Hand-over from the visit to a household-appliance brand, for its next robot vacuum cleaner.

They sell to families in flats with hard floors, rugs and pets. The present range can't get under low sofas and beds, and buyers complain about it. They want 100,000 a year at a works cost of 60 euros or less.

**Size and mass:** at most 90 mm high and 360 mm across the body, soft bristles aside. At most 3 kg.

**Work:** two hours on a charge at normal suction, drawing 17 W from a 14.4 V battery, which is their service standard. At least 0.2 m/s, and 1,200 Pa at the fan. It has to clean along skirting boards and cross carpet edges and door strips 5 mm high. It must hold a quarter litre of dirt (0.1 kg), which the user tips out without touching a filter.

**Knocks:** it must notice a push of 5 N anywhere round its front half, leave no marks on furniture, and stop at stairs. People lean on these things: 200 N from a hand on top, tested 15 mm ahead of the middle.

**Dock (exists, stays):** 19 V, 0.6 A, with 38 kHz infrared beams. Its two sprung contacts are 84 mm apart and 52 mm behind the robot's front edge, and work 8 to 12 mm above the floor. They land within 6 mm fore and aft and 8 mm sideways.

**Duty:** an hour, three times a week, for five years (780 h), indoors at 5 to 40 °C, with dust, grit and long hair. EN 60335-2-2 applies. Users should be able to clear hair and change worn brushes and the battery with a screwdriver at most.

**The maker:** an ordinary small-appliance firm with its own toolroom and assembly lines. Its suppliers cover castings, pressings, machined and turned parts, plastics, rubber, textiles, foam, sheet metal, wire goods, electronics and motors.

The designer's answer:

## What the rooms ask for

Height comes first, then cost. I take 2.65 kg as the mass estimate, so 26 N on the floor. Carpet drag I take as a fifth of that, 5 N. The worst load is the leaning hand: 200 N, which has to reach the floor through the wheels and the caster.

| Choice | Taken | Alternative | Why it loses |
|---|---|---|---|
| Finding the way | gyroscope and infrared sensors | laser turret | some 18 mm on a 79 mm body makes 97, over the 90 limit, and it costs more |
| Plan | round | square front, as wide | its corners swing at R246 about the axle, the round front at R185 |
| Wheel drive | three spur stages | worm | at 40 % efficiency both wheels push 5 N, no more than the carpet's drag |
| Fan | in the bin | in the chassis | the user would break one more suction seal at every emptying |

## The stack under the lid

The belly lies at 10 mm. The battery fills 12 to 49, its bay closes at 52.5, the main board lies at 58.5, and its tallest socket ends near 69. The deck starts at 73 and the lid ends at 79. Posts under the deck stand over chassis pillars and the board's screws, to keep a hand on the lid from pressing on components. Between them the deck has 4.1 mm to sag before one of its ribs meets the fan's socket, almost under the test point; whether 200 N uses that up has to be measured.

## Grip without tipping back

The wheels stand 22 mm behind the body's middle, where I expect the mass centre. With the caster trailing, it carries 26 × 22/122 = 4.7 N and each wheel about 11 N. The price is a wider swing when turning.

Each wheel sits on an arm that drops 21 mm. The spring's rate is 0.28 N/mm. Stretched by 31 mm it pulls 8.7 N, which gives 8.7 × 35/47.5 = 6.4 N at the tyre. At full drop about 3 N is left. On a flat floor the arm rests on its upper stop.

The 370-size motor lies on the pivot axis, so it turns with the arm but doesn't swing. The gears give 5 × 4.17 × 4 = 83:1:

- Speed: 6,500/83.3 = 78 rpm, or 0.265 m/s on a 65 mm tyre.
- Rated torque: 1.6 W at 6,500 rpm is 2.35 mN m; × 83.3 × 0.73 = 0.14 N m, or 4.4 N per wheel.
- Jammed: the driver's 0.8 A limit allows 0.65 N m. Tyres slip at about 11 × 0.8 × 0.0325 = 0.29 N m.

In a jam the second gear's small teeth carry 50 N. At 4.8 mm face and module 0.6 that is 50/(4.8 × 0.6 × 0.3) = 58 MPa, above the yield of damp nylon. Slipping normally halves it, and the controller switches off a wheel whose encoder has stood still for 0.1 s, but that comes after the first jolt. So the driver's limit must come down to 0.5 A, which leaves 36 MPa and still allows 0.41 N m, enough to slip the tyres; whether the teeth bear that is to be tested.

## Sweeping into one mouth

The mouth is 148 mm wide. Two side brushes turn inwards and reach 28 mm beyond the body's side, along the skirting, and 50 mm diagonally. Each has a flat 1 W motor and a 25:1 gearbox.

The roller's bristles, 40 mm across, dip 1 mm into a hard floor. Its rubber blades dip 0.25. A 7 W motor through 7.5:1 gives 7.0 mN m × 7.5 × 0.81 = 0.043 N m, or 2.1 N at the bristle tips. Blades and bristle strips sit in V-shaped dovetails, formed by six rails bonded to a hexagonal core. This avoids moulding undercut, twisted grooves, but means 600,000 rails a year.

## A bin that brings its own fan

The bin slides out rearwards when a key in the rim is pressed. Most of its front is a door that folds back 165°. The deck is welded on, so filters and fan stay shut in while the dirt falls out. Four sprung contacts feed the brushless fan, since brushes would wear fast at 20,000 rpm. The 4 mm throat seal is squeezed into a 2.7 mm gap.

## Touch, stairs and dock

The bumper moves 4 mm on two guide pins and works two switches. Its springs push 2.4 N at rest and 3.6 N fully in. A soft strip stands 2 mm proud and touches walls and upright legs first. Eight infrared sensors look ahead through the dark window. Three look down at R139; the front one leads the trailing caster by 39 mm, or 0.15 s. All eleven use the same kind of small board.

## Materials and processes

At this volume moulds pay for every plastic shape. They ask for walls near 2 mm, 0.6° draft, and 4° where steel meets steel through a window.

| Pieces | Material | Process |
|---|---|---|
| Upper shell, lid, retainer, rear wall, latch, carrier, cliff and wheel housings, roller structure and its gearbox | ABS | moulded; slides for the shell's sides |
| Chassis, battery door | ABS V0 | moulded |
| Bumper, wheel gear cases and covers | PC-ABS | moulded, for knocks and load |
| Bin, its door, deck and cover; window, lenses, button | PC | moulded |
| Wheel hubs, caster cup and roller, brush hubs, side gearboxes | acetal | moulded |
| Gears | acetal and PA6 in turn, so unlike plastics mesh | moulded |
| Tyres | TPU | moulded over the hubs |
| Buffer strip; roller blades | EPDM; NBR | pressed and cured |
| Guard lip; inlet flap | NBR | extruded; die-cut |
| Seals, pad, filter foam; washers; mesh | foam; felt; fabric | die-cut |
| Charging plates | brass C260 | stamped, nickel plated |
| Motor pinions | brass C360 | turned, hobbed |
| Caster stem | steel C10C | cold headed, zinc plated |
| Springs | spring steel | coiled |
| Boards | FR4 | etched, soldered |

Motors, fan, battery, bearings, pins, switches, bristles, pleated filter, connectors and screws are bought. One first gear and one pinion serve both the wheel and the side-brush drives.

## Leads, building and service

Plug-in leads run from the main board's edges. Only leads with the same pin-out share a plug. The wheel leads have a free bend for the arm's swing. The main switch carries only a transistor's gate current.

Charging plates, cliff sensors and caster go into the chassis first. Then come the roller unit, wheel arms, side gearboxes, sensor carrier and main board. The bin is built separately and slides in from behind. Shell, bumper and lid close the top. Battery, roller, guard and side brushes go in from below.

The roller guard unclips by hand. Each side brush has one screw, and the battery door two.

## Check against the brief

| Target | Verdict |
|---|---|
| 90 mm high | met: 79.4 with the button at the top of its play, and 89.4 once the inlet sits 10 mm higher; whether the 0.6 mm then left covers the scatter of tyres and mouldings has to be worked out |
| 360 mm across | met: 327 over the strip |
| 3 kg | 2.65 estimated; to be weighed |
| 2 h at 17 W, 14.4 V | met with a new battery if fan, drives and electronics together keep to 17 W, which is to be measured: 14.4 × 3.2/17 = 2.7 h, and still 2 h with a quarter of its capacity lost; the cells' ageing data must show that five years take no more. Cells of 2,600 mAh, the same size, would give 14.4 × 2.6/17 = 2.2 h and miss once a tenth was lost. The larger ones cost more and charge longer |
| 0.2 m/s | met: 0.265 at the motor's rated speed |
| 1,200 Pa at the fan | met at full suction: rated 1,500; leakage, and the lower speed at 17 W, to be tested |
| Skirting boards | to be tested; the brushes reach 28 mm out at the side |
| 5 mm strips | to be tested; the guard clears by 0.5 mm, and the tyres need a grip of about 0.63 |
| Quarter litre | missed: there is room for 7,600 mm² × 39 mm below the filter, nearly 0.3 l, but a level quarter litre covers the inlet. It lies 250,000/7,600 = 33 mm deep and the inlet starts at 18, but the height limit leaves only 10 of the missing 15 mm. So inlet and filter must sit 10 mm higher and the inlet be 5 mm flatter, which costs room under sofas. Shell, bumper and bin have to be worked out for that height, and filling trials must show that pet hair still gets through |
| Emptying without touching a filter | met |
| 5 N push | to be tested; switch levers add to the springs' 3.6 N |
| No marks | to be tested; at full speed the robot with a full bin carries 97 mJ and the springs take 12, so when the sensors see something the controller slows it to 0.09 m/s, which leaves 2.75 × 0.09²/2 = 11 mJ; a thin leg that they miss still takes the full knock, and if trials show marks the strip must be deeper and softer, or the full speed lower |
| Stairs | to be tested |
| 200 N on top | to be tested; 84 N on a wheel twists the arm with 1.9 N m, nearly 100 N on each journal, and the outer one stands on a 1.9 mm cover; a hand right over a wheel more than doubles this |
| Dock | contacts met: the plates lie at 10.1 mm, within 8 to 12, and reach 8 and 9.7 mm from their middles, for landings within 6 and 8; finding the beams to be tested. Of the dock's 19 × 0.6 = 11.4 W the charger puts up to 16.8 × 0.5 = 8.4 into the pack; its losses and the electronics' share have yet to be added up |
| 780 h | to be tested, at 5 and at 40 °C and with dust, grit and long hair; the motors' brushes are the likely limit |
| EN 60335-2-2 | to be tested; a burning cell could set bay walls of plain ABS alight, so the whole chassis is moulded in ABS V0, like the door; that is dearer and more brittle, so the 200 N test must be done on it |
| Service with a screwdriver | met |
| 60 euros | not costed; shared gears and sensor boards, brushed motors and no turret serve it, the bonded rails, the V0 chassis and the larger cells don't |

I haven't yet put the higher inlet and the 0.5 A limit into the model that follows. They hold up the release.

design.py (build123d, millimetres) builds the pieces and their assembly, and ends with product, the parts list, where each made piece names the folder of its shop programs. Its other words: bodies: what moves as one, the first standing still; joins: how the copies of a body hold; joints: a tree, each at 0 in the pose drawn; stops: copies that meet at the end of a range; couples: gears, screws, belts and cables; followers: pushed along until they touch; rolls: how it runs on the floor; springs: their two ends; cables: drawn only; order: each copy with the way it comes from, and how far; show: about six seconds of the product at work; along: threaded on before the wire is fixed; limbs: a latch, tab or flap that bends as part of its piece; yearly: how many are made in a year; spec: the ratings, loads, sizes and flows of such a product; drives: what moves each axis; tools: tool points with their payload. Part 1 of 4:

FILE: design.py
"""Round robot vacuum cleaner: two sprung drive wheels, a caster, two side brushes, a roller, and a rear bin that holds the fan."""
import math

from build123d import *


# x points forward, y to the robot's left.
# ---- Mouldings
WALL = 2
SKIN = 2.2  # wall of the white show pieces
FLOOR_T = 3  # floors of the chassis and the bin, and the walls that take knocks
DRAFT = 0.6
SHUT_OFF = 4  # lean of the windows through which one half of a mould meets the other
CORNER, SMALL_CORNER = 1, 0.8  # radii of hidden inside corners, half the wall
GATE_GAP, GATE_SEAM = 0.7, 0.5  # room for a gate's vestige: on a journal's end, and in a seam
BOSS, PILOT, CLEAR = 6.2, 2.3, 3.2  # for 2.9 tapping screws
SMALL_BOSS, SMALL_PILOT, SMALL_CLEAR = 4.8, 1.75, 2.5  # for 2.2 tapping screws

# ---- Body
RADIUS = 162.5
TOP = 79
SKIRT = 26  # lower edge of the white wall
LEAN = 1.8  # of the white wall
BELLY = 10
FLAT_R = 129  # the belly is flat inside this
CHINE = (154.5, 19)  # where its slope ends
CHINE_INSET = 0.78  # its inside corner lies this much of the floor's thickness further in and up
STEP_R = 157
RIM_R = 158.6  # the cove begins
COVE_R = 150  # and ends
DECK = 75
LID_R = 148.5
DECK_TOP, LID_UNDER = 75.9, 76.2
GAP_X = -2.8  # front end of the side walls
SEAM = 128.6  # azimuth of the seams beside the rear wall
LEDGE = 20.5  # underside of the chassis over the bumper's retainer
FRONT_R, FRONT_RIM_R = 139.8, 148  # the retainer stops on FRONT_R
BODY_SCREWS = [(x, side * y) for x, y in ((89, 59), (29, 122), (-77, 118)) for side in (1, -1)]
POST_TOP = 50  # where the chassis' screw wells meet the shell's bosses
DECK_POST = (-2.5, 33)  # takes a load on the lid down to the chassis, behind the main board
LID_HOOKS = [(x, side * y) for x, y in ((118, 65), (60, 118), (-54, 120)) for side in (1, -1)]
HOOK_SEAT = 68
BUTTON_X, BUTTON_L, BUTTON_W = 103, 27.5, 31
BUTTON_BOARD, BUTTON_BOARD_Z = (24, 27), 66.5
BUTTON_PLAY, BUTTON_TRAVEL = 0.4, 0.25  # under the lid, and of the switch
BUTTON_SCREWS = [(BUTTON_X, 10), (BUTTON_X, -10)]
RIB, FLOOR_RIB_TOP = 1.6, 22
FLOOR_RIBS = [((1, 14), (24, 14)), ((1, 44), (47.5, 44))]  # on the left
PARTITION_TOP = 45
PARTITIONS = [((89, 16), (89, 56)), ((92, 59), (134.5, 59)), ((5.5, 54), (5.5, 82)), ((12, -2), (12, 54)), ((43.5, 54), (43.5, 84)),
              ((106, 59), (106, 101.5)), ((124.5, 19.5), (144, 27)), ((-88, 128), (-64, 128)), ((-65, 114), (-65, 141.5))]  # on the left

# ---- Bumper
BUMPER_END = ((4.2, RADIUS), (13, 144))  # its ends slant along this line
BUMPER_TRAVEL = 4
BUMPER_SWING = 5.5  # how far its flank goes back when a glancing knock rocks it about the far guide pin
WINDOW_Z, WINDOW_H, WINDOW_END = 52.7, 28.2, 20.3
WINDOW_SUNK, WINDOW_T = 0.5, 1.95
STRIP_Z, STRIP_H, STRIP_PROUD, STRIP_END = 29.3, 6.3, 2, 20.6
RETAINER_R = 144
RETAINER_SCREW_R, RETAINER_PITCH = 159, 28.4
RETAINER_ANGLES = [k * RETAINER_PITCH for k in range(-3, 4)]
GUIDE_R, GUIDE_ANGLE, GUIDE_D = 142.5, 29, 4.2  # the retainer's pins, which run in the chassis
BUMPER_SPRING = dict(wire=0.4, outer=6, active_coils=10, free_length=28, fitted_length=20)
BUMPER_SPRING_AT = (127.5, 52, 51.3)
SPRING_PEG = (5.5, 1.6, 1.4)  # length, half width, half height
BUMP_SWITCH_AT = (128.2, 71.4)  # the bumper lays its lever flat, past the whole tolerance of the operating point

# ---- Sensors and charging plates
CLIFF_R, CLIFF_ANGLES = 139.3, (0, 75, -75)
CLIFF_FACE, CLIFF_SEAT, CLIFF_BOARD_Z = 11.6, 13.6, 19
CLIFF_WINDOW, CLIFF_DIVIDER, CLIFF_NOTCH = (6, 21), 2.4, (1.4, 5)
SENSOR_BOARD, SENSOR_PITCH = (22, 9), 13  # from emitter to detector
DOCK_BOARD = (22, 15)  # two receivers for the dock's beams, straight ahead
BOARD_T = 1.6
CARRIER_Z = 46
CARRIER_POST_R, CARRIER_POST_ANGLES = 144, (17.3, -17.3, 65, -65)
EYE_R, EYE_ANGLES = 142.2, (10.5, 38, 50, 73, -10.5, -38, -50, -73)  # obstacle sensors
SHADE_R, SHADE_T, SHADE_HEAD = 154, 1.4, 7.2  # their light barriers end just clear of the pushed-in window
PLATE_AT, PLATE_L, PLATE_W, PLATE_T = (112, 42), 16, 21, 0.4
PLATE_SUNK, PLATE_TAB, PLATE_TAB_Y = 0.5, 5, 10.1
PLATE_FRAME, PLATE_MOAT = (22, 27), 2  # the frame round each plate, and the shallow recess that it stands in
PLATE_FOLD = 2.5  # the tabs' ends, folded over the chassis floor

# ---- Battery and main board
DOOR_X, DOOR_L, DOOR_W, DOOR_SCREW_Y = 53, 58, 104, 44.3
DOOR_TOP = BELLY + WALL
BATTERY = (37, 70, 37)
BAY_ROOF = 50.5
POCKET_X, POCKET_HALF, PACK_PLUG_AT = 25, 31, (28.7, 21.5, 41)  # beside the pack, for its plug and slack lead
BOARD_X0, BOARD_X1, BOARD_HALF, BOARD_Z = 2, 78, 52, 58.5
BOARD_SCREWS = [(x, y) for x in (37, 62) for y in (33, -33)]
SERIES = {  # JST side entry: pitch, depth, pins to mouth, height, pins to end
    "PH": (2, 7.6, 6.25, 4.8, 1.95), "EH": (2.5, 8.2, 6.7, 4.2, 2.5), "XH": (2.5, 11.5, 9.2, 6.1, 2.45), "VH": (3.96, 15.4, 13.4, 8.5, 1.95)}
SOCKETS = {  # series and poles, the azimuth that the mouth faces, the place along that edge; only leads with the same pin-out share a plug
    "left wheel": ("PH6", 90, 16), "left lift": ("PH2", 90, 28), "left cliff": ("PH3", 90, 37), "left brush": ("EH2", 90, 46), "left eyes": ("PH7", 90, 59),
    "right wheel": ("PH6", -90, 16), "right lift": ("PH2", -90, 28), "right cliff": ("PH3", -90, 37), "right brush": ("EH2", -90, 46), "right eyes": ("PH7", -90, 59),
    "button": ("PH4", 0, 27), "charge": ("EH3", 0, 38), "left bump": ("PH2", 0, 47), "dock": ("PH4", 0, -23), "front cliff": ("PH3", 0, -34), "right bump": ("PH2", 0, -47),
    "roller": ("EH2", 180, -18), "fan": ("PH5", 180, -5), "battery": ("VH3", 180, 10), "switch": ("XH2", 180, 24)}

# ---- Caster
CASTER_X, CASTER_WELL, CASTER_TRAIL = 108.4, 48, 8
CASTER_D, CASTER_W = 27, 22
CASTER_CEILING, CASTER_SOCKET_TOP = 35.1, 45
STEM_D, STEM_HEAD_D, STEM_HEAD_H, STEM_HEAD_Z = 5, 7.5, 1.2, 28.2
STEM_GROOVE_D, STEM_GROOVE_W = 4, 0.8  # for an E-clip DIN 6799 4

# ---- Gears: module, teeth, profile shift
PRESSURE_ANGLE, ADDENDUM, THINNING = 20, 0.9, 0.1
PINION = (0.5, 10, 0.3)
FIRST_GEAR = ((0.5, 50, -0.3), (0.5, 12, 0.3))
SECOND_GEAR = ((0.5, 50, -0.3), (0.6, 12, 0.3))
AXLE_GEAR = (0.6, 48, -0.3)  # 83.3 : 1
BRUSH_GEAR = (0.5, 60, -0.3)  # 25 : 1
ROLLER_PINION = (0.7, 12, 0.3)
ROLLER_STEP_GEAR = ((0.7, 52, -0.3), (0.8, 15, 0.2))
ROLLER_GEAR = (0.8, 26, -0.2)  # 7.5 : 1
PINION_W, ROLLER_PINION_W, PINION_LEAD_IN = 3.5, 4, 0.6
MOTOR_SHAFT, ROLLER_SHAFT, KNURL = 2, 2.3, 0.02  # a pinion is pressed on with the shaft's tail on an anvil; the knurl is drawn as its mean rise
TAPPED = 4  # depth of the motors' screw holes
SHAFT_D, SQUARE = 8, 5.6  # of the three output gears

# ---- Drive wheels
WHEEL_X, WHEEL_Y, WHEEL_D, WHEEL_W = -22, 122, 65, 18
HUB_D, HUB_WALL, TREAD, BLOCKS = 55, 3, 2, 20
OPENING = [(15.4, 95.8), (15.4, 133), (-57, 133), (-57, 109.6), (-40, 109.6), (-40, 95.8)]
PIVOT_X, PIVOT_Z = 25.5, 30.5
ARM_Y, ARM_SEAM, ARM_W = 96.5, 14.3, 15.7
ARM_FLOOR, PIN_SEAT = 1.6, 2.15  # the gear case's floor; the cover's holes for the 2 mm pins, which take up the scatter of two mouldings
ARM_SWING = 26  # the wheel drops 21
WELL_FRONT, WELL_SIDE, WELL_FLOOR, WELL_ROOF = 40.3, 112.9, 11.8, 55.8
HOUSING_WALL, HOUSING_ROOF = 1.8, 2.6  # the inboard wall; the roof and the other walls
WELL_EXTRA = HOUSING_ROOF - HOUSING_WALL
COLLAR_D, TRUNNION_D = 27.6, 8  # the arm's two journals
FIRST_GEAR_RISE, PIN_SHOULDER = 17, 0.5
ARM_SCREWS = [(3, 18.3), (57.5, -16.8), (59, 15.8)]
HOUSING_SCREWS = [(5.5, 88.4), (47.4, 105), (-35, 140.3)]
LUG_HOLE, LUG_FRONT, LUG_T = (3.4, 35), 6.5, 2.5  # from the pivot
NOSE, NOSE_D, NOSE_L = (12, 25.7), 3.2, 4  # the pin that presses the lift switch in the last 4 mm of the drop
WHEEL_SPRING = dict(wire=0.6, outer=6, active_coils=30, free_length=29, fitted_length=60)
LIFT_SWITCH_AT = (17.95, 106)  # at full drop its lever lies flat
WHEEL_MOTOR = dict(d=24.4, length=30.8, boss=6.4, boss_h=1.7, screws=17, thread=3)  # size 370

# ---- Side brushes
BRUSH_X, BRUSH_Y, BRUSH_REACH, BRUSH_ANGLE = 72, 105, 85.5, -6.5
DISH_R = 32
DISH_RING = (15.4, 16.8, 18.7)  # keeps hair from behind the hub: radii, lower edge
BRUSH_HUB_R, BRUSH_HUB_Z = 14, 9
BRUSH_HUB_TOP, BRUSH_ARM_TOP = 18.9, 14.4  # the gated rim runs under the dish's ribs, and the arms under the bumper's retainer
TUFT_ANGLES = (0, 120, 240)
TUFT_LINE = ((26.6, 9.9), (55, 2.7), (BRUSH_REACH, 0.5))  # as the floor bends them: they leave the hub 18 degrees downward, and free, their tips hang 9 lower
SIDE_BOX_ANGLE, SIDE_BOX_Z, SIDE_BOX_RIM = -100, 22.5, 32.6
SIDE_BOX_EARS = [(18, 21), (18, -21)]
SIDE_MOTOR = dict(d=32, length=19.5, boss=6.2, boss_h=1.9, screws=22, thread=2.5)  # size 500

# ---- Roller
ROLLER_X, ROLLER_Z, CORE_D = -38, 19, 20
ROLLER_D, BLADE_D = 40, 38.5  # a hard floor bends each row of bristles by 1 as it comes round, and the blades just wipe it
ROLLER_Y0, ROLLER_Y1, ROLLER_TWIST, ROLLER_TURN = -66.2, 78, -55, 18
STRIP_TURNS = range(0, 360, 60)  # blades and brush strips in turn
DOVETAIL = ((CORE_D / 2, 3.3), (11.4, 1.85))  # a strip's foot: distance from the axis and half width, at its sole and at its neck
RAIL_LIP, RAIL_CREST, BACK_TOP = 12.1, 12.8, 12.6  # from the axis: the rails that hold the feet down, and the brush strips' backs
BLADE_NOTCH = (29.8, 5.6, 13)  # from the middle, width, radius at its root
GUARD = (-59.5, -14.3, -78.8, 93)
MOUTH = (-55.2, -18.7, -68.2, 80)
SKID = (-21, 8.1)  # the crease of the guard's two cheeks
LIP_GROOVE = (-57.85, -56.45, 8.6)
GUARD_LOW, CATCH_Z, CATCH_RAMP = 5.5, 24, 0.72
GUARD_ARMS, GUARD_ARM_W = (-75.6, 88), 5.6
HOOD_R, HOOD_Y0, HOOD_Y1, HOOD_BACK = 20.5, -70.2, 82.4, -60.4
HOOD_WALL, HOOD_LEAN = 2.1, 1  # round the roller
HOOD_END = 93.4  # of the box that holds the bearing cap
THROAT = (-42, 54, 31, 45)
HOOD_SCREWS, HOOD_EAR_Z = [(-8, -25), (-8, 70), (-50, 100)], ROLLER_Z + 0.5
MAIN_SWITCH_AT = (-58.6, 71, 49)  # reached with the bin out
DRIVE_Y, DRIVE_ANGLE, DRIVE_RIM = -78.6, 58, 12.7
DRIVE_EARS = [(-16, 3), (-14, 25.5)]
DRIVE_SCREWS = [(0, 39), (35, 17), (-16.8, 12.5)]
ROLLER_MOTOR = dict(d=27.7, length=37.8, boss=10, boss_h=2, screws=16, thread=2.5)  # size 385
CAP_D, CAP_Y, CAP_L = 21, 80.2, 7

# ---- Bin
BAY_X, BAY_HALF = -62.8, 109.2
BIN_X, BIN_HALF, BIN_R, BIN_RIM = -63.1, 106.3, 147.3, 60
BIN_WALL, CHAMBER_CORNER, BIN_TRAVEL = 1.9, 2, 210
CHAMBER = [(-99, 110), (-103, 84), (-116, 82.5), (-126, 68), (-132, 42.5), (-98.6, 38),
           (-98.6, -38), (-132, -42.5), (-126, -68), (-116, -82.5), (-103, -84), (-99, -93.5), (-55, -93.5), (-55, 110)]
FRAME_X, FRAME_END, DOORWAY = -67.4, -91.6, (-65, 101, 17, 51.8)  # the wall behind the bin's door, and the opening in it
BIN_HINGE, BIN_HINGE_D, BIN_DOOR_SWING = (-65.7, -71.5), 3, 165  # the open door lies on the frame's far corner, well away from its stubs
DOOR_RIM, DOOR_SEAL_W, DOOR_SEAL_T = 10, 3.2, 3
TAB_X, TAB_Z, TAB_W, TAB_Y, TAB_T = -79, 35.5, 12, 106.55, 1.6  # the door's thumb catch
FILTER = (-93.3, -71.3, -62, 62)
FILTER_Z, CAP_TOP = 53.5, 72.3
MESH_T, FOAM_T, PLEATS_T, FOAM_SQUEEZE = 0.5, 3, 9, 0.9
COVER_SEAL_T, COVER_LIFT, CLIP_X = 2, 1.35, -87
FAN_X, FAN_D, FAN_TOP, FAN_EAR_Z = -125, 50, 56.4, 36
FAN_POSTS = [(-106.5, 27), (-133, 31), (-127, -32)]
REAR_SCREWS, REAR_SCREW_Z = [(-143, 32), (-143, -32), (-110, 92), (-110, -92)], 66
CONTACT_Y, CONTACT_SCREW, CONTACT_POLES = -99.2, 11.5, (-3, -1, 1, 3)
REAR_LAND = 1.2  # flat under the rear wall's lower edge
VENT_Z, VENT_SPAN, VENT_COLUMNS = 48.9, 80, 47
VENT_ROWS = [(0, 2.4), (4.1, 2.1), (7.6, 1.8), (10.6, 1.5), (13.6, 1.2)]  # from the middle row, diameter
LATCH_HALF, LATCH_Z, LATCH_TRAVEL = 22.5, 68, 2.6
LATCH_EAR, LATCH_EAR_Z, COLUMN_TOP = 28, 59, 72.5  # the latch's ears slide on the backs of the bin's inner columns
DECK_TIE = (-141, -136, 20.5, 28.5)  # the deck's two tongues are welded on those columns' flanges, and hold them against the latch's pull
LATCH_SPRING = dict(wire=0.5, outer=6, active_coils=7, free_length=20, fitted_length=14)
LATCH_SPRING_AT = (-155, 0, 59)


# ---------------------------------------------------------------- sketches and features
def tan(angle):
    return math.tan(math.radians(angle))


def polar(r, angle, centre=(0, 0)):
    return centre[0] + r * math.cos(math.radians(angle)), centre[1] + r * math.sin(math.radians(angle))


def wall_r(z):
    """Outer radius of the white wall."""
    return RADIUS - (z - SKIRT) * tan(LEAN)


def belly_z(r):
    return BELLY + max(r - FLAT_R, 0) * (CHINE[1] - BELLY) / (CHINE[0] - FLAT_R)


def both(points):
    return [(x, side * y) for x, y in points for side in (1, -1)]


def outline(points, r=0):
    """A closed sketch through points; an entry of four numbers is an arc through the first two to the last two."""
    edges, here = [], tuple(points[0])
    for step in [*points[1:], points[0]]:
        there = tuple(step[-2:])
        if math.dist(here, there) > 1e-6:
            edges.append(Edge.make_three_point_arc(here, step[:2], there) if len(step) == 4 else Edge.make_line(here, there))
        here = there
    face = Face(Wire(edges))
    face = face if face.normal_at().Z > 0 else Face(Wire(edges).mirror(Plane.XY))
    return face.fillet_2d(r, face.vertices()) if r else face


def rect(x0, x1, y0, y1, r=0):
    return outline([(x0, y0), (x1, y0), (x1, y1), (x0, y1)], r)


def centred(x, y, length, width, r=0):
    return rect(x - length / 2, x + length / 2, y - width / 2, y + width / 2, r)


def disc(x, y, d):
    return Face(Wire.make_circle(d / 2, Plane((x, y, 0))))


def sector(r0, r1, a0, a1):
    mid = (a0 + a1) / 2
    return outline([polar(r1, a0), (*polar(r1, mid), *polar(r1, a1)), polar(r0, a1), (*polar(r0, mid), *polar(r0, a0))])


def link(a, ra, b, rb):
    """Two circles and the tangents between them."""
    along = math.degrees(math.atan2(b[1] - a[1], b[0] - a[0]))
    turn = math.degrees(math.acos((ra - rb) / math.dist(a, b)))
    return outline([polar(ra, along + turn, a), (*polar(ra, along + 180, a), *polar(ra, along - turn, a)),
                    polar(rb, along - turn, b), (*polar(rb, along, b), *polar(rb, along + turn, b))])


def strip(a, b, width):
    turn = bearing_of(a, b)
    return outline([polar(width / 2, turn + way, end) for end, way in ((a, 90), (a, -90), (b, -90), (b, 90))])


def merged(*faces):
    with BuildSketch(mode=Mode.PRIVATE) as sketch:
        add(list(faces))
    return sketch.face()


def grown(points, by):
    """A polygon, given anticlockwise, with every side moved outward."""
    out = []
    for a, b, c in zip(points[-1:] + points[:-1], points, points[1:] + points[:1]):
        n, m = (Vector(q[1] - p[1], p[0] - q[0]).normalized() for p, q in ((a, b), (b, c)))
        shift = (n + m) * (by / (1 + n.dot(m)))
        out.append((b[0] + shift.X, b[1] + shift.Y))
    return out


def prism(sketch, z0, z1, angle=0, plane=Plane.XY):
    """The sketch, true at z0, extruded to z1; it narrows on the way by the draft angle."""
    solid = Solid.extrude(Pos(0, 0, z0) * sketch, (0, 0, z1 - z0))
    if angle:
        sides = [face for face in solid.faces() if abs(face.normal_at().Z) < 0.01]
        solid = solid.draft(sides, Plane((0, 0, z0), z_dir=(0, 0, z1 - z0)), angle)
    return plane.location * solid


def drafted(sketch, z0, z1, plane=Plane.XY):
    return prism(sketch, z0, z1, DRAFT, plane)


def pin(x, y, d, z0, z1, angle=DRAFT, plane=Plane.XY):
    """A round pin or hole, d across at z0, that narrows toward z1."""
    base, length = Plane((x, y, z0), x_dir=(1, 0, 0), z_dir=(0, 0, z1 - z0)), abs(z1 - z0)
    return plane.location * (Solid.make_cone(d / 2, d / 2 - length * tan(angle), length, base) if angle else Solid.make_cylinder(d / 2, length, base))


def bosses(points, d, top, root, plane=Plane.XY):
    return [pin(x, y, d, top, root, -DRAFT, plane) for x, y in points]


def pilots(points, d, top, floor, plane=Plane.XY):
    """Pilot holes with a lead-in."""
    return [hole for x, y in points for hole in (pin(x, y, d, top, floor, 0.55, plane), pin(x, y, d + 0.6, top, top + math.copysign(0.4, floor - top), 45, plane))]


def holes(points, d, z0, z1, plane=Plane.XY):
    return [pin(x, y, d, z0, z1, 0, plane) for x, y in points]


def block(x0, x1, y0, y1, z0, z1):
    return prism(rect(x0, x1, y0, y1), z0, z1)


def turned(profile, a0=0, a1=360, at=(0, 0)):
    """A profile of (radius, z), revolved about an upright axis."""
    return Pos(*at) * Rot(0, 0, a0) * Solid.revolve(Plane.XZ.location * outline(profile), a1 - a0, Axis.Z)


def across(profile, y0, y1):
    """A profile of (x, z), extruded along y."""
    return prism(outline(profile), -y0, -y1, 0, Plane.XZ)


def along(profile, x0, x1):
    """A profile of (y, z), extruded along x."""
    return prism(outline(profile), x0, x1, 0, Plane.YZ)


def around(shape, angles):
    return [Rot(0, 0, angle) * shape for angle in angles]


def paired(*shapes):
    """Left-hand features and their right-hand mirror images."""
    return [s for shape in shapes for s in (shape, shape.mirror(Plane.XZ))]


def solids_of(shapes):
    return [solid for shape in shapes for item in (shape if isinstance(shape, list) else [shape]) for solid in item.solids()]


def join(*shapes):
    add(solids_of(shapes))


def cut(*shapes):
    add(solids_of(shapes), mode=Mode.SUBTRACT)


def trim(shape):
    add(shape, mode=Mode.INTERSECT)


def inside(bound, *shapes):
    return [part for solid in solids_of(shapes) for part in (solid & bound).solids()]


def level(shape, z):
    """The edges that lie flat at this height."""
    return [edge for edge in shape.edges() if all(abs((edge @ t).Z - z) < 0.001 for t in (0, 0.5, 1))]


def rounded(pocket, z, r=SMALL_CORNER):
    """A pocket with a radius all round its floor at z."""
    return pocket.fillet(r, level(pocket, z))


def feet(shape):
    """The edges on which the upright faces stand."""
    walls = [face for face in shape.faces() if abs(face.normal_at().Z) < 0.02 and face.bounding_box().size.Z > shape.bounding_box().size.Z / 2]
    return [edge for edge in ShapeList(walls).edges() if edge.bounding_box().max.Z < shape.bounding_box().center().Z]


def rooted(floor, r, *walls):
    """A floor and what stands on it, with a radius at every root."""
    whole = floor.fuse(*solids_of(walls))
    return whole.fillet(r, [edge for edge in level(whole, floor.bounding_box().max.Z) if edge not in floor.edges()])


def footed(x, y, d, top, root, r=SMALL_CORNER):
    """A drafted boss, d across at its top, with a radius at its root."""
    way = math.copysign(1, top - root)
    toe = d / 2 + (abs(top - root) - r) * tan(DRAFT) + r
    dr, dz = polar(r, 45)
    return turned([(0, top), (d / 2, top), (toe - r, root + way * r), (toe - dr, root + way * (r - dz), toe, root), (0, root)], at=(x, y))


def tooth_sketch(module, count, shift):
    """Involute teeth, one centred on x."""
    pitch, alpha = module * count / 2, math.radians(PRESSURE_ANGLE)
    base, tip, root = pitch * math.cos(alpha), pitch + module * (ADDENDUM + shift), pitch - module * (1.25 - shift)
    foot = max(base, root)

    def half(r):
        roll = math.acos(base / r)
        return math.degrees((math.pi / 2 + 2 * shift * math.tan(alpha) - THINNING) / count + math.tan(alpha) - alpha - math.tan(roll) + roll)

    points, mid = [], (foot + tip) / 2
    for k in range(count):
        a = 360 * k / count
        points += [polar(root, a - half(foot)), polar(foot, a - half(foot)), (*polar(mid, a - half(mid)), *polar(tip, a - half(tip))),
                   polar(tip, a + half(tip)), (*polar(mid, a + half(mid)), *polar(foot, a + half(foot))), polar(root, a + half(foot))]
    return outline(points)


def centres(a, b):
    return a[0] * (a[1] + b[1]) / 2


def bearing_of(a, b):
    return math.degrees(math.atan2(b[1] - a[1], b[0] - a[0]))


def meshed(at, gear, turn, mate_at, mate):
    """How the mate is turned when its teeth lie in the gaps of the gear."""
    line = bearing_of(at, mate_at)
    return line + 180 + 180 / mate[1] - (turn - line) * gear[1] / mate[1]


# ---------------------------------------------------------------- places that follow from the sizes
ARM_L = math.dist((PIVOT_X, PIVOT_Z), (WHEEL_X, WHEEL_D / 2))
ARM_RISE = math.degrees(math.asin((WHEEL_D / 2 - PIVOT_Z) / ARM_L))
ARM = Plane((PIVOT_X, ARM_Y, PIVOT_Z), x_dir=(WHEEL_X - PIVOT_X, 0, WHEEL_D / 2 - PIVOT_Z), z_dir=(0, 1, 0)).location
AXLE_AT = (ARM_L, 0)
FIRST_AT = polar(centres(PINION, FIRST_GEAR[0]), FIRST_GEAR_RISE)
SPAN, STAGE_2, STAGE_3 = math.dist(FIRST_AT, AXLE_AT), centres(FIRST_GEAR[1], SECOND_GEAR[0]), centres(SECOND_GEAR[1], AXLE_GEAR)
SECOND_AT = polar(STAGE_2, bearing_of(FIRST_AT, AXLE_AT) + math.degrees(math.acos((SPAN**2 + STAGE_2**2 - STAGE_3**2) / (2 * SPAN * STAGE_2))), FIRST_AT)
TYRE_W0 = WHEEL_Y - WHEEL_W / 2 - ARM_Y
LUG_X, LUG_Y, LUG_Z = PIVOT_X + LUG_HOLE[0], ARM_Y + LUG_T / 2, PIVOT_Z + LUG_HOLE[1]
SPRING_X = LUG_X - 3.3  # the wheel spring's front end

SIDE_BOX = Location((BRUSH_X, BRUSH_Y, 0), (0, 0, SIDE_BOX_ANGLE))
SIDE_STEP_AT = (centres(FIRST_GEAR[1], BRUSH_GEAR), 0)
SIDE_MOTOR_AT = (SIDE_STEP_AT[0] + centres(PINION, FIRST_GEAR[0]), 0)
SIDE_BOX_SCREWS = [tuple((SIDE_BOX * Pos(*ear)).position)[:2] for ear in SIDE_BOX_EARS]

DRIVE = Plane((ROLLER_X, DRIVE_Y, ROLLER_Z), x_dir=(1, 0, 0), z_dir=(0, -1, 0))
DRIVE_STEP_AT = polar(centres(ROLLER_STEP_GEAR[1], ROLLER_GEAR), DRIVE_ANGLE)
DRIVE_MOTOR_AT = polar(centres(ROLLER_PINION, ROLLER_STEP_GEAR[0]), DRIVE_ANGLE, DRIVE_STEP_AT)
ROLLER_L = ROLLER_Y1 - ROLLER_Y0
CARRIER_POSTS = [polar(CARRIER_POST_R, angle) for angle in CARRIER_POST_ANGLES]
RETAINER_SCREWS = [polar(RETAINER_SCREW_R, angle) for angle in RETAINER_ANGLES]
GUIDE_AT = polar(GUIDE_R, GUIDE_ANGLE)
DOOR_SCREWS = both([(DOOR_X, DOOR_SCREW_Y)])
STEM_GROOVE_Z = CASTER_SOCKET_TOP + 0.15 - STEM_HEAD_Z
FLOOR = BELLY + FLOOR_T


# ---------------------------------------------------------------- chassis and shell
def belly_form(inset=0, top=SKIRT):
    """The round underside, or what lies inset within it."""
    return turned([(0, BELLY + inset), (FLAT_R - 0.17 * inset, BELLY + inset), (CHINE[0] - CHINE_INSET * inset, CHINE[1] + CHINE_INSET * inset),
                   (STEP_R - inset, SKIRT), (STEP_R - inset, top), (0, top)])


def chassis_form(inset=0, top=SKIRT):
    """The chassis as a solid dish; with inset, the room in it."""
    under, high = BELLY - 1, top + 1
    floor, inset = inset, inset * WALL / FLOOR_T  # the recesses' walls are thinner than the floor
    with BuildPart() as form:
        add(belly_form(floor, top))
        if floor == FLOOR_T:
            fillet(level(form.part, CHINE[1] + CHINE_INSET * floor), FLOOR_T / 2)
        join([prism(centred(x, y, 25 - 2 * inset, 30 - 2 * inset, 4.5 - inset), BELLY + floor, 16, -20) for x, y in both([PLATE_AT])],
             pin(CASTER_X, 0, CASTER_WELL + 6 - 2 * inset, BELLY + floor, 16, -20))  # level pads under the charging plates and round the caster
        relief = turned([(FRONT_R - inset, under), (170, under), (170, high), (FRONT_RIM_R - inset, high), (FRONT_RIM_R - inset, SKIRT),
                         (FRONT_RIM_R - 0.1 - inset, LEDGE + inset), (FRONT_R + 0.2 - inset, LEDGE + inset)], -100, 100)
        cut(relief & drafted(rect(GAP_X - inset, 200, -200, 200), under, high))  # room for the bumper's retainer
        cut(drafted(rect(-200, BAY_X + inset, -BAY_HALF - inset, BAY_HALF + inset), under, high),
            drafted(sector(BIN_R - 0.3 - inset, 175, SEAM - 0.3 - 0.4 * inset, 360.3 - SEAM + 0.4 * inset), under, high))  # bin bay
        dish = [(0, under), (DISH_R + 0.5 + inset, under), (27 + 0.65 * inset, 16.5 + 0.75 * inset, 17 + 0.2 * inset, LEDGE + inset), (0, LEDGE + inset)]
        cut([turned(dish, at=at) for at in both([(BRUSH_X, BRUSH_Y)])])
        cut(around(drafted(rect(134.5 - inset, 143, -10 - inset, 10 + inset), under, LEDGE + inset), (GUIDE_ANGLE, -GUIDE_ANGLE)))
        cut(prism(centred(DOOR_X, 0, DOOR_L + 2 * inset, DOOR_W + 2 * inset, 6 + inset), under, DOOR_TOP + inset),
            [pin(x, y, 28 + inset, under + inset, BELLY + 1.6 + inset, 68) for x, y in both([(DOOR_X, DOOR_W / 2)])])  # door recess and finger dishes
    return form.part


def well_sketch(wall, extra=0):
    """The plan of the left wheel well, grown by wall, and by extra on all sides but the inboard one."""
    x0, y0 = OPENING[0]
    return outline(grown([(WELL_FRONT, y0 + extra), (WELL_FRONT, WELL_SIDE), (x0, WELL_SIDE), *OPENING[1:-1], (OPENING[-1][0], y0 + extra)], wall + extra))


def pivot_seats():
    """The two plain bearings of the left arm, shared between chassis and wheel housing."""
    return [pin(PIVOT_X, PIVOT_Z, COLLAR_D + 0.4, -92, -97, 0, Plane.XZ), pin(PIVOT_X, PIVOT_Z, TRUNNION_D + 0.4, -112, -116.2, 0, Plane.XZ)]


def cliff_sketch(radial, tangential, r):
    return centred(CLIFF_R, 0, radial, tangential, r)


def make_chassis():
    bay = lambda wall: centred(DOOR_X, 0, BATTERY[0] + 2 + 2 * wall, BATTERY[1] + 2 + 2 * wall, 2 + wall)
    pocket = lambda wall: rect(POCKET_X - wall, DOOR_X, -POCKET_HALF - wall, POCKET_HALF + wall, 2 + wall)
    tray = lambda wall: rect(BOARD_X0 + 0.6 - wall, BOARD_X1 - 1 + wall, -BOARD_HALF - 0.4 - wall, BOARD_HALF + 0.4 + wall, 2 + wall)
    with BuildPart() as chassis:
        add(chassis_form())
        join(around(prism(cliff_sketch(12.8, 27.4, 4), CLIFF_FACE, SKIRT, -DRAFT), CLIFF_ANGLES))
        cut(chassis_form(FLOOR_T, SKIRT + 1))
        join(paired(turned([(STEP_R - FLOOR_T, SKIRT), (160.1, SKIRT), (160.1, SKIRT + 1.8), (STEP_R - FLOOR_T, SKIRT + 1.8)], 92.4, SEAM - 1.4)))  # closes the shell from below
        join(paired(drafted(sector(STEP_R - FLOOR_T, STEP_R + 0.2, 93, SEAM - 2), SKIRT + 1.8, 70)),
             drafted(sector(FRONT_RIM_R - WALL, FRONT_RIM_R, -81, 81), SKIRT, CARRIER_Z), drafted(sector(FRONT_RIM_R - FLOOR_T - 0.2, FRONT_RIM_R - 1, -80, 80), LEDGE + 1, CARRIER_Z))  # inner walls behind the shell and the bumper

        # What stands on the floor
        floor = pin(0, 0, 2 * RADIUS, BELLY, FLOOR, 0)
        pad = prism(centred(DOOR_X, 0, DOOR_L + 2 * WALL, DOOR_W + 2 * WALL, 6 + WALL), BELLY, DOOR_TOP + WALL)
        join(inside(chassis_form(FLOOR_T / 2, TOP),
                    rooted(floor, CORNER, drafted(tray(FLOOR_T), BELLY, BAY_ROOF + WALL) - prism(tray(0), BELLY, BAY_ROOF + 3, -DRAFT),
                           paired(*[drafted(strip(a, b, RIB), BELLY, FLOOR_RIB_TOP) for a, b in FLOOR_RIBS], *[drafted(strip(a, b, SKIN), BELLY, PARTITION_TOP) for a, b in PARTITIONS]),
                           bosses(BODY_SCREWS, 9.6, POST_TOP, BELLY), paired(drafted(centred(*DECK_POST, 8, 3.8), BELLY, BAY_ROOF + WALL)),
                           [drafted(rect(BOARD_X0 - 1, DOOR_X - BATTERY[0] / 2 - 1, y - 1.1, y + 1.1), BELLY, BOARD_Z) for _, y in BOARD_SCREWS[:2]]),
                    rooted(floor, CORNER, paired(drafted(well_sketch(2.2, WELL_EXTRA), BELLY, PIVOT_Z)), pin(CASTER_X, 0, CASTER_WELL + 2 * FLOOR_T, BELLY, CASTER_CEILING + FLOOR_T),
                           bosses(HOOD_SCREWS, BOSS, HOOD_EAR_Z, BELLY), bosses([(BIN_X + CONTACT_SCREW, CONTACT_Y)], SMALL_BOSS, SKIRT, BELLY)),
                    rooted(pad, SMALL_CORNER, drafted(bay(FLOOR_T), BELLY, BAY_ROOF + WALL), drafted(pocket(WALL), BELLY, PACK_PLUG_AT[2] + WALL)),
                    paired(*[drafted(strip((x, 134), (x, 158), SKIN), BELLY, PIVOT_Z - 1) for x in (-8, -22, -48)]),
                    bosses(both(HOUSING_SCREWS), BOSS, PIVOT_Z, BELLY), bosses(both(SIDE_BOX_SCREWS), BOSS, SIDE_BOX_RIM - 1.8, BELLY), bosses(CARRIER_POSTS, BOSS - 0.4, CARRIER_Z, LEDGE)))
        join(around(drafted(cliff_sketch(12.4, 27, 3.8), CLIFF_SEAT, SKIRT - 2), CLIFF_ANGLES),
             bosses(BOARD_SCREWS, SMALL_BOSS, BOARD_Z, BAY_ROOF + 1), bosses([(CASTER_X, 0)], 9, CASTER_SOCKET_TOP, CASTER_CEILING + 1),
             [turned([(DISH_RING[0], DISH_RING[2]), (DISH_RING[1], DISH_RING[2]), (DISH_RING[1] + 0.1, LEDGE + 0.5), (DISH_RING[0] - 0.1, LEDGE + 0.5)], at=at) for at in both([(BRUSH_X, BRUSH_Y)])],
             paired(*[Pos(BRUSH_X, BRUSH_Y) * rib for rib in around(prism(rect(12, DISH_RING[0] + 0.5, -0.5, 0.5), LEDGE - 0.9, LEDGE + 0.5), range(0, 360, 45))]),
             bosses(DOOR_SCREWS, 13.2, DOOR_TOP + 4.2, DOOR_TOP + 1), bosses(DOOR_SCREWS, BOSS, 24, DOOR_TOP + 4),
             [drafted(rect(x0, x1, y - 2.7, y + 2.7), FLOOR - 1, CATCH_Z) for y in GUARD_ARMS for x0, x1 in ((GUARD[1], GUARD[1] + 1.8), (GUARD[0] - 1.9, GUARD[0]))])

        # Wells that open downward
        cut(rounded(drafted(bay(0), BELLY, BAY_ROOF), BAY_ROOF, CORNER), rounded(drafted(pocket(0), BELLY, PACK_PLUG_AT[2]), PACK_PLUG_AT[2], CORNER),
            rounded(pin(CASTER_X, 0, CASTER_WELL, BELLY - 1, CASTER_CEILING), CASTER_CEILING, FLOOR_T / 2), [pin(x, y, 7, BELLY - 1, POST_TOP - WALL) for x, y in BODY_SCREWS],
            holes(DOOR_SCREWS, 9.6, BELLY, DOOR_TOP + 2.2), paired(prism(centred(*PLATE_AT, *PLATE_FRAME, 2.5), BELLY - 1, BELLY + PLATE_SUNK)))
        moat = centred(*PLATE_AT, *(size + 2 * PLATE_MOAT for size in PLATE_FRAME), 2.5 + PLATE_MOAT)
        cut(paired(prism(moat, BELLY - 1, BELLY + 1.2) - prism(centred(*PLATE_AT, *PLATE_FRAME, 2.5), BELLY - 2, FLOOR)))
        cut(paired(prism(well_sketch(0), WELL_FLOOR, PIVOT_Z + 1, -DRAFT), prism(outline(OPENING), BELLY - 1, FLOOR), *pivot_seats()))
        cut(prism(rect(*GUARD), BELLY - 1, FLOOR + 0.1), block(ROLLER_X - 13, ROLLER_X + 13, HOOD_Y1, HOOD_END + 0.1, FLOOR, FLOOR + CORNER),  # the roller's housing sits flat
            inside(block(-60, -10, -100, 0, 0, FLOOR + CORNER), pin(0, 0, 27.2, -1, 14.8, 0, DRIVE), pin(*DRIVE_STEP_AT, 42.4, -0.2, 14.8, 0, DRIVE)))  # room for its gear case
        cut(around(drafted(cliff_sketch(9.8, 23.9, 1), SKIRT + 1, CLIFF_SEAT), CLIFF_ANGLES), prism(centred(CLIFF_R - 3, 0, 3.8, 20), SKIRT + 1, CARRIER_Z, -DRAFT),
            around(prism(cliff_sketch(CLIFF_WINDOW[0] + 0.3, CLIFF_WINDOW[1] + 0.3, 3), BELLY, CLIFF_SEAT), CLIFF_ANGLES),
            around(prism(centred(CLIFF_R - CLIFF_WINDOW[0] / 2, 0, 2 * CLIFF_NOTCH[0], CLIFF_NOTCH[1]), BELLY, CLIFF_SEAT), CLIFF_ANGLES))

        # Holes and slots
        slot = link((GUIDE_AT[0] - BUMPER_TRAVEL - 0.1, GUIDE_AT[1]), GUIDE_D / 2 + 0.2, (GUIDE_AT[0] - 0.2, GUIDE_AT[1]), GUIDE_D / 2 + 0.2)
        cut(paired(prism(slot, LEDGE - 0.1, LEDGE + WALL + 0.1)), holes(both([(BRUSH_X, BRUSH_Y)]), 12.4, LEDGE - 1, LEDGE + 3),
            holes(BODY_SCREWS, CLEAR, POST_TOP - 3, POST_TOP + 1), pin(CASTER_X, 0, STEM_D + 0.36, CASTER_CEILING - 0.1, CASTER_SOCKET_TOP + 0.1, 0.55),
            prism(centred(*PACK_PLUG_AT[:2], 6, 10.9), PACK_PLUG_AT[2] - 1, PACK_PLUG_AT[2] + 3),  # panel hole of a Micro-Fit 3.0 3-pole housing
            prism(centred(*PACK_PLUG_AT[:2], 6.4, 14), PACK_PLUG_AT[2] + WALL, BAY_ROOF + 3, -DRAFT),
            [prism(centred(x, y + side * (PLATE_TAB_Y + 0.4), PLATE_TAB + 0.6, 1.2), BELLY, FLOOR + 1) for x, y in both([PLATE_AT]) for side in (1, -1)])
        cut(*[pilots(both([place]), PILOT, PIVOT_Z, floor) for place, floor in zip(HOUSING_SCREWS, (FLOOR, LEDGE, 17.5))],
            pilots(both(SIDE_BOX_SCREWS), PILOT, SIDE_BOX_RIM - 1.8, 19), pilots(CARRIER_POSTS, PILOT, CARRIER_Z, LEDGE + WALL),
            pilots(HOOD_SCREWS, PILOT, HOOD_EAR_Z, BELLY + 1.7), pilots([(BIN_X + CONTACT_SCREW, CONTACT_Y)], SMALL_PILOT, SKIRT, 16),
            pilots(BOARD_SCREWS, SMALL_PILOT, BOARD_Z, BAY_ROOF + 1.5), pilots(DOOR_SCREWS, PILOT, DOOR_TOP + 2.2, 22.8))
    return chassis.part


def rim_profile(z0):
    """The white wall from z0 up, its rounded rim, and the cove."""
    edge = wall_r(TOP)
    return [(wall_r(z0), z0), (wall_r(TOP - 0.6), TOP - 0.6), (edge - 0.17, TOP - 0.18, edge - 0.6, TOP), (RIM_R, TOP), (155.5, 76.2, COVE_R, DECK)]


def skin_form():
    return turned([(0, SKIRT), *rim_profile(SKIRT), (0, DECK)])


def wall_profile(inner_r):
    """Section of the white wall with its cove, in to inner_r."""
    return [*rim_profile(SKIRT), (inner_r, DECK), (inner_r, DECK - WALL), (COVE_R, DECK - WALL), (154.8, 73.8, wall_r(75.6) - SKIN, 75.6), (RADIUS - SKIN, SKIRT)]


def button_sketch(grow=0):
    """A square with bowed sides and round corners."""
    bow = lambda v: math.copysign(abs(v) ** (2 / 3), v)
    points = [(BUTTON_X + (BUTTON_L / 2 + grow) * bow(x), (BUTTON_W / 2 + grow) * bow(y)) for x, y in (polar(1, 22.5 * k) for k in range(16))]
    return Face(Wire(Edge.make_spline(points, periodic=True)))


def button_well(grow):
    return centred(BUTTON_X, 0, BUTTON_L + 4 + 2 * grow, BUTTON_W + 4 + 2 * grow, 6 + grow)

def make_upper_shell():
    under, ledge = DECK - WALL, DECK - WALL - 0.2
    deck_r = COVE_R - 0.3
    with BuildPart() as shell:
        add(prism(merged(disc(0, 0, 284), (disc(0, 0, 2 * deck_r) & rect(-200, GAP_X, -200, 200)).face()), under, DECK))
        join(pin(0, 0, 281, DECK, DECK_TOP, 70),
             turned([(140, under + 0.5), (140, ledge - WALL), (149.5, ledge - WALL), (149.5, ledge), (142, ledge), (142, under + 0.5)], -91.6, 91.6))  # ledge under the bumper's flange
        side = drafted(outline([(GAP_X, 100), (GAP_X, 180), polar(200, SEAM - 0.05), polar(128, SEAM - 0.05)]), TOP + 1, SKIRT - 1)
        join(paired(*inside(side, turned(wall_profile(deck_r - 1), 85, 135))))

        # Walls that hang from the deck
        bay_end = -95.5
        bay = [(BAY_X - 0.2, BAY_HALF - 0.1), (BAY_X - 0.2, 0.1 - BAY_HALF), (bay_end, 0.1 - BAY_HALF), (bay_end, -BAY_HALF - 2.2),
               (BAY_X + 2.1, -BAY_HALF - 2.2), (BAY_X + 2.1, BAY_HALF + 2.2), (bay_end, BAY_HALF + 2.2), (bay_end, BAY_HALF - 0.1)]
        join(inside(turned([(0, SKIRT), (RADIUS - 1, SKIRT), (wall_r(77) - 1, 77), (COVE_R, DECK - 1), (0, DECK - 1)]),
                    paired(drafted(rect(GAP_X - 2.4, GAP_X - 0.1, 139, 165), TOP, SKIRT + 0.1), Rot(0, 0, SEAM) * drafted(rect(139.6, 165, -2.7, -0.3), TOP, SKIRT + 2.7))),
             drafted(outline(bay), under + 0.5, SKIRT + 0.1), paired(drafted(sector(146.9, 149.1, 82, 91.7), ledge - 1, SKIRT + 0.2)))
        cut(paired(block(-120, BAY_X - 0.3, BAY_HALF - 1, BAY_HALF + 3, SKIRT, SKIRT + 2.7)))  # the bin's rails run here
        cut([drafted(rect(BAY_X - 2, BAY_X + 4, y0, y1), SKIRT, top) for y0, y1, top in
             ((THROAT[0] - 6, THROAT[1] + 8, THROAT[3] + 6), (MAIN_SWITCH_AT[1] - 11, MAIN_SWITCH_AT[1] + 12, 59), (CONTACT_Y - 4.8, CONTACT_Y + 4.8, SKIRT + 5.4))])
        keeper = drafted(sector(EYE_R - 0.2, EYE_R + 1.7, -79, 79), ledge - 1, CARRIER_Z + WALL + SENSOR_BOARD[1] + 0.2)
        join(keeper - drafted(centred(EYE_R, 0, 10, DOCK_BOARD[0] + 1.5), CARRIER_Z, CARRIER_Z + WALL + DOCK_BOARD[1] + 0.2),  # keeps the sensor boards in their slots
             bosses(BODY_SCREWS, BOSS, POST_TOP, under + 0.5), drafted(button_well(WALL), under + 0.5, BUTTON_BOARD_Z - 4),
             [drafted(centred(x, y, 11.6, 7.2), under + 0.5, HOOK_SEAT) for x, y in LID_HOOKS],
             [drafted(centred(x, 0, RIB, 2 * math.sqrt(140.5**2 - x**2)), under + 0.5, under - 4) for x in (-45, -24, DECK_POST[0], *sorted({x for x, _ in BOARD_SCREWS}))],
             [drafted(rect(BAY_X + 1, math.sqrt(140.5**2 - y**2), y - RIB / 2, y + RIB / 2), under + 0.5, under - 4) for y in (-100, -78, -56, -DECK_POST[1], 0, DECK_POST[1], 56, 78, 100)],
             [turned([(r, DECK - 1), (r + 1.4, DECK - 1), (r + 1.4, LID_UNDER), (r, LID_UNDER)]) for r in (35, 78, 123)])  # ribs; the lid lies on the rings
        cut(drafted(button_well(0), DECK_TOP + 0.1, BUTTON_BOARD_Z - 2.2), [drafted(centred(x, y, 8.6, 4), LID_UNDER + 0.1, HOOK_SEAT - 1) for x, y in LID_HOOKS],
            block(-145.2, -141, -8.5, 8.5, under - 1, DECK + 1))  # the bin's latch catches here
        for places, d, foot in ((both([DECK_POST]), BOSS, BAY_ROOF + WALL + 0.1), (BOARD_SCREWS, SMALL_BOSS, BOARD_Z + BOARD_T + 1.9)):
            join(bosses(places, d, foot, under + 0.5))  # posts over the chassis' pillars and the board's screw heads keep the deck off the board's parts
            cut([pin(x, y, d - 2.6, foot, under) for x, y in places])
        join(bosses(BUTTON_SCREWS, SMALL_BOSS, BUTTON_BOARD_Z, BUTTON_BOARD_Z - 3), bosses(BUTTON_SCREWS, SMALL_BOSS, BUTTON_BOARD_Z - 6.5, BUTTON_BOARD_Z - 3))
        cut(pilots(BODY_SCREWS, PILOT, POST_TOP, under), pilots(BUTTON_SCREWS, SMALL_PILOT, BUTTON_BOARD_Z, BUTTON_BOARD_Z - 5.5),
            prism(centred(BUTTON_X + 9, 4, 8, 20, 2), BUTTON_BOARD_Z - 5, BUTTON_BOARD_Z - 1))
    return shell.part


def make_lid():
    with BuildPart() as lid:
        add(turned([(0, LID_UNDER), (126, LID_UNDER), (LID_R, TOP - SKIN), (LID_R, TOP - 0.4), (LID_R - 0.12, TOP - 0.12, LID_R - 0.4, TOP), (0, TOP)]))
        cut(prism(button_sketch(0.35), LID_UNDER - 1, TOP + 1))
        for x, y in LID_HOOKS[::2]:
            hook = [(y + 0.3, TOP - 2), (y + 1.75, TOP - 2), (y + 1.75, HOOK_SEAT), (y + 2.5, HOOK_SEAT), (y + 2.5, HOOK_SEAT - 0.5), (y + 1.4, HOOK_SEAT - 2.6), (y + 0.55, HOOK_SEAT - 2.6)]
            join(paired(along(hook, x - 4, x + 4) & drafted(centred(x, y, 8, 10), TOP, HOOK_SEAT - 3)))
    return lid.part


def make_button():
    foot, shoulder = BUTTON_BOARD_Z + BOARD_T + 4.3, LID_UNDER - BUTTON_PLAY
    with BuildPart() as button:
        add(prism(button_sketch(), shoulder, TOP))
        fillet(button.faces().sort_by(Axis.Z)[-1].edges(), 0.5)
        add(drafted(button_well(-0.25), foot, shoulder))
        cut(drafted(button_well(-1.5), foot, shoulder - 1.2), prism(button_sketch(-1.3), shoulder - 1.3, TOP - 1.5))
        join(pin(BUTTON_X, 0, 2.4, foot, TOP - 1, -1))  # works the switch
        cut(prism(outline([(BUTTON_X - 4.5, -0.5), (BUTTON_X + 4.5, -0.5), (BUTTON_X, -6)]), TOP - 0.2, TOP + 1),
            [block(BUTTON_X - 4.5, BUTTON_X + 4.5, y, y + 1, TOP - 0.2, TOP + 1) for y in (1.3, 4.5)])
    return button.part


def make_battery_door():
    with BuildPart() as door:
        add(prism(centred(DOOR_X, 0, DOOR_L - 2 * GATE_SEAM, DOOR_W - 2 * GATE_SEAM, 6 - GATE_SEAM), BELLY, DOOR_TOP))
        join(holes(DOOR_SCREWS, 9.2, DOOR_TOP, DOOR_TOP + 2.2))
        cut(holes(DOOR_SCREWS, 6.4, BELLY, BELLY + 2.6), holes(DOOR_SCREWS, CLEAR, BELLY, DOOR_TOP + 3),
            prism(centred(DOOR_X + 0.5, 0, 39, 72), BELLY, BELLY + 0.3), prism(centred(DOOR_X - 2.5, 0, 33, 62, 2), BELLY, BELLY + 0.5))  # recesses for the rating label
    return door.part


def make_charging_plate(folded=True):
    t, y, top = PLATE_T, PLATE_TAB_Y, FLOOR - BELLY - PLATE_SUNK + PLATE_T
    with BuildPart() as plate:
        add(prism(centred(0, 0, PLATE_L, PLATE_W, 1), 0, t))
        for side in (1, -1):
            cut(block(-PLATE_TAB / 2 - 0.6, PLATE_TAB / 2 + 0.6, *sorted((side * (y - t), side * PLATE_W)), 0, t))
        bend = [(y - t, 0), (y + 0.414 * t, 0.586 * t, y + t, 2 * t)]
        tip = [(y + t, top + t), (y - PLATE_FOLD, top + t), (y - PLATE_FOLD, top), (y, top)] if folded else [(y + t, top + t + PLATE_FOLD), (y, top + t + PLATE_FOLD)]
        join(paired(along([*bend, *tip, (y, 2 * t), (y - 0.293 * t, 1.293 * t, y - t, t)], -PLATE_TAB / 2, PLATE_TAB / 2)))
    return plate.part


def make_cliff_housing():
    """Two black wells, one for the emitter and one for the detector; the wall between them runs from the board out between the lenses."""
    seat, top, half = CLIFF_SEAT - CLIFF_FACE, CLIFF_BOARD_Z - CLIFF_FACE, CLIFF_DIVIDER / 2
    with BuildPart() as housing:
        add(drafted(centred(0, 0, 9.6, 23.7, 0.9), top, seat))
        add(prism(centred(0, 0, CLIFF_WINDOW[0], CLIFF_DIVIDER), 0.2, seat))
        cut(paired(drafted(rect(-3.6, 3.6, half - 0.2, 10.3, 0.5), top, seat + 1.1), prism(rect(-1.9, 1.9, half + 1, 9.4, 1.7), seat, seat + 1.2)))
    return housing.part


def make_cliff_lens():
    """One half of the window."""
    with BuildPart() as lens:
        add(prism(centred(0, 0, *CLIFF_WINDOW, 2.85), 0.2, CLIFF_SEAT - CLIFF_FACE))
        trim(block(-5, 5, CLIFF_DIVIDER / 2 + 0.05, 15, 0, 5))
    return lens.part


def make_sensor_carrier():
    """Black arc behind the window, with the obstacle sensors, dock receivers, bumper switches and bumper springs."""
    base, (x, y, z), (peg_l, half_w, half_h) = CARRIER_Z + WALL, BUMPER_SPRING_AT, SPRING_PEG
    half, face, top, slots = SENSOR_BOARD[0] / 2, EYE_R + BOARD_T + 0.15, CARRIER_Z + WALL + DOCK_BOARD[1], (0, *EYE_ANGLES)
    stem = lambda end: drafted(rect(face, end, -0.8, 0.8), base - 0.5, top)
    head = drafted(rect(SHADE_R - SHADE_T, SHADE_R, -SHADE_HEAD / 2, SHADE_HEAD / 2), base - 0.5, top)
    cheeks = paired(drafted(rect(face + 0.5, SHADE_R, half - 1.8, half - 1.8 + SHADE_T), base - 0.5, top))
    with BuildPart() as carrier:
        add(prism(sector(134, 150, -79, 79), CARRIER_Z, base))
        join(around(prism(rect(EYE_R, SHADE_R + 0.1, 0.2 - half, half - 0.2), CARRIER_Z, base), EYE_ANGLES), block(EYE_R, SHADE_R - 1.7, -2, 2, CARRIER_Z, base))
        join(around(drafted(rect(EYE_R - 1.5, EYE_R + BOARD_T + 1.5, -half - 1.5, half + 1.5), base - 0.5, base + 8), slots),
             paired(drafted(rect(x - 2, x + 12.5, y - 4.8, y + 4.8), base - 0.5, z + 4)))
        cut(around(prism(rect(EYE_R - 0.1, EYE_R + BOARD_T + 0.1, -half - 0.1, half + 0.1), base, base + 9, -DRAFT), slots),
            around(prism(rect(EYE_R - 3, EYE_R + 5, 2 - half, half - 2), base, base + 9, -DRAFT), slots),
            paired(prism(rect(x, x + 14, y - 3.2, y + 3.2), base, z + 5, -DRAFT), peg_window(), hook_window(BUMP_SWITCH_AT, base, -1)))
        # A T-shaped wall hides each detector from its emitter and from the emitter's image in the window; the middle wall parts the dock receivers' fields
        join(*[around(wall, EYE_ANGLES) for wall in (stem(SHADE_R - 0.5), head, *cheeks)], stem(SHADE_R - 1.8))
        join(paired(along([(y - half_w, z - half_h), (y + half_w, z - half_h), (y + half_w - 0.1, z + half_h), (y - half_w + 0.1, z + half_h)], x - 0.5, x + peg_l)),  # spring pegs
             paired(*switch_seat(BUMP_SWITCH_AT, base, -1)))
        cut(holes(CARRIER_POSTS, CLEAR, CARRIER_Z, base))
    return carrier.part


def peg_window():
    """Room for the steel that forms the underside of the left spring peg."""
    (x, y, z), (peg_l, half_w, half_h) = BUMPER_SPRING_AT, SPRING_PEG
    return prism(rect(x - 1, x + peg_l, y - half_w, y + half_w), z - half_h, CARRIER_Z, -SHUT_OFF) & block(x, x + 10, y - 5, y + 5, CARRIER_Z, z)


def hook_taper(at, z):
    """A switch's hook narrows toward its tip, and so does the steel beside it."""
    return prism(centred(at[0] + 1.75, at[1], 4, 20), z - HOUSING_ROOF, z + SWITCH_T + 2.05, SHUT_OFF)


def switch_seat(at, z, end):
    """Two pegs for a microswitch whose lever faces forward, and a hook over that end of it along y."""
    x, y, top = at[0] + 1.75, at[1], z + SWITCH_T + 0.05
    hook = [(6.55, z - 0.5), (6.55, z), (6.48, top), (5.95, top), (5.95, top + 0.5), (6.5, top + 1.9), (7.55, top + 1.9), (7.7, z - 0.5)]
    return [*[pin(at[0], y + dy, 1.92, z - 0.5, z + 4.5, 0.55) for dy in (-3.25, 3.25)],
            along([(y + end * dy, height) for dy, height in hook], x - 3, x + 3) & hook_taper(at, z)]


def hook_window(at, z, end):
    """Room for the steel that forms the hook's barb."""
    low, top = z - HOUSING_ROOF, z + SWITCH_T + 0.05
    steel = [(6.55, low), (6.55, top), (5.5, top), (5.5 - (top - low) * tan(SHUT_OFF), low)]
    return along([(at[1] + end * dy, height) for dy, height in steel], at[0] - 2, at[0] + 5) & hook_taper(at, z)


# ---------------------------------------------------------------- bumper
def bumper_span(z0, z1):
    """Between the bumper's slanting ends."""
    (x0, y0), (x1, y1) = BUMPER_END
    slope = (x1 - x0) / (y1 - y0)
    far, near = (x0 + slope * (170 - y0), 170), (x0 + slope * (135 - y0), 135)
    return drafted(outline([(200, 170), far, near, (near[0], -near[1]), (far[0], -far[1]), (200, -170)]), z0, z1)


def window_form(gap=0, proud=0):
    """The window's band with its round ends; its edges open outward by 2 degrees."""
    half, mid = WINDOW_H / 2 + gap, wall_r(WINDOW_Z)
    edge = lambda depth, way: (wall_r(WINDOW_Z + way * half) - depth, WINDOW_Z + way * (half - (depth - WINDOW_SUNK) * tan(2)))
    outer, inner = WINDOW_SUNK - proud, WINDOW_SUNK + WINDOW_T + gap
    centre = WINDOW_END + WINDOW_H / 2
    with BuildPart() as band:
        add(turned([edge(inner, -1), edge(outer, -1), edge(outer, 1), edge(inner, 1)], -85, 85))
        corners = block(-10, centre - 1, 140, 170, 30, 75) - pin(centre + 0.3, WINDOW_Z, WINDOW_H + 0.6 + 2 * gap + 2 * 9 * tan(2), -mid - 8, -139, 2, Plane.XZ)
        cut(paired(corners))
    return band.part


def strip_ends(gap=0):
    """What lies behind the strip's slanting ends."""
    z0, z1, end = STRIP_Z - gap, STRIP_Z + STRIP_H + gap, STRIP_END - gap
    return across([(0, z0 - 1), (end - 0.3, z0 - 1), (end + 1.5, z1 - 1.2), (end + 2.2, z1 - 0.3, end + 3.6, z1 + 0.1), (end + 3.6, z1 + 1), (0, z1 + 1)], -170, 170)


def strip_form(gap=0):
    z0, z1 = STRIP_Z - gap, STRIP_Z + STRIP_H + gap
    out = wall_r(z0) + STRIP_PROUD
    with BuildPart() as band:
        add(turned([(wall_r(z0) - 0.5, z0), (out - 0.4, z0), (out, z0 + 0.4), (out - 0.1, z1 - 0.5), (out - 0.6, z1), (wall_r(z1) - 0.5, z1)], -85, 85))
        cut(strip_ends(gap))
    return band.part
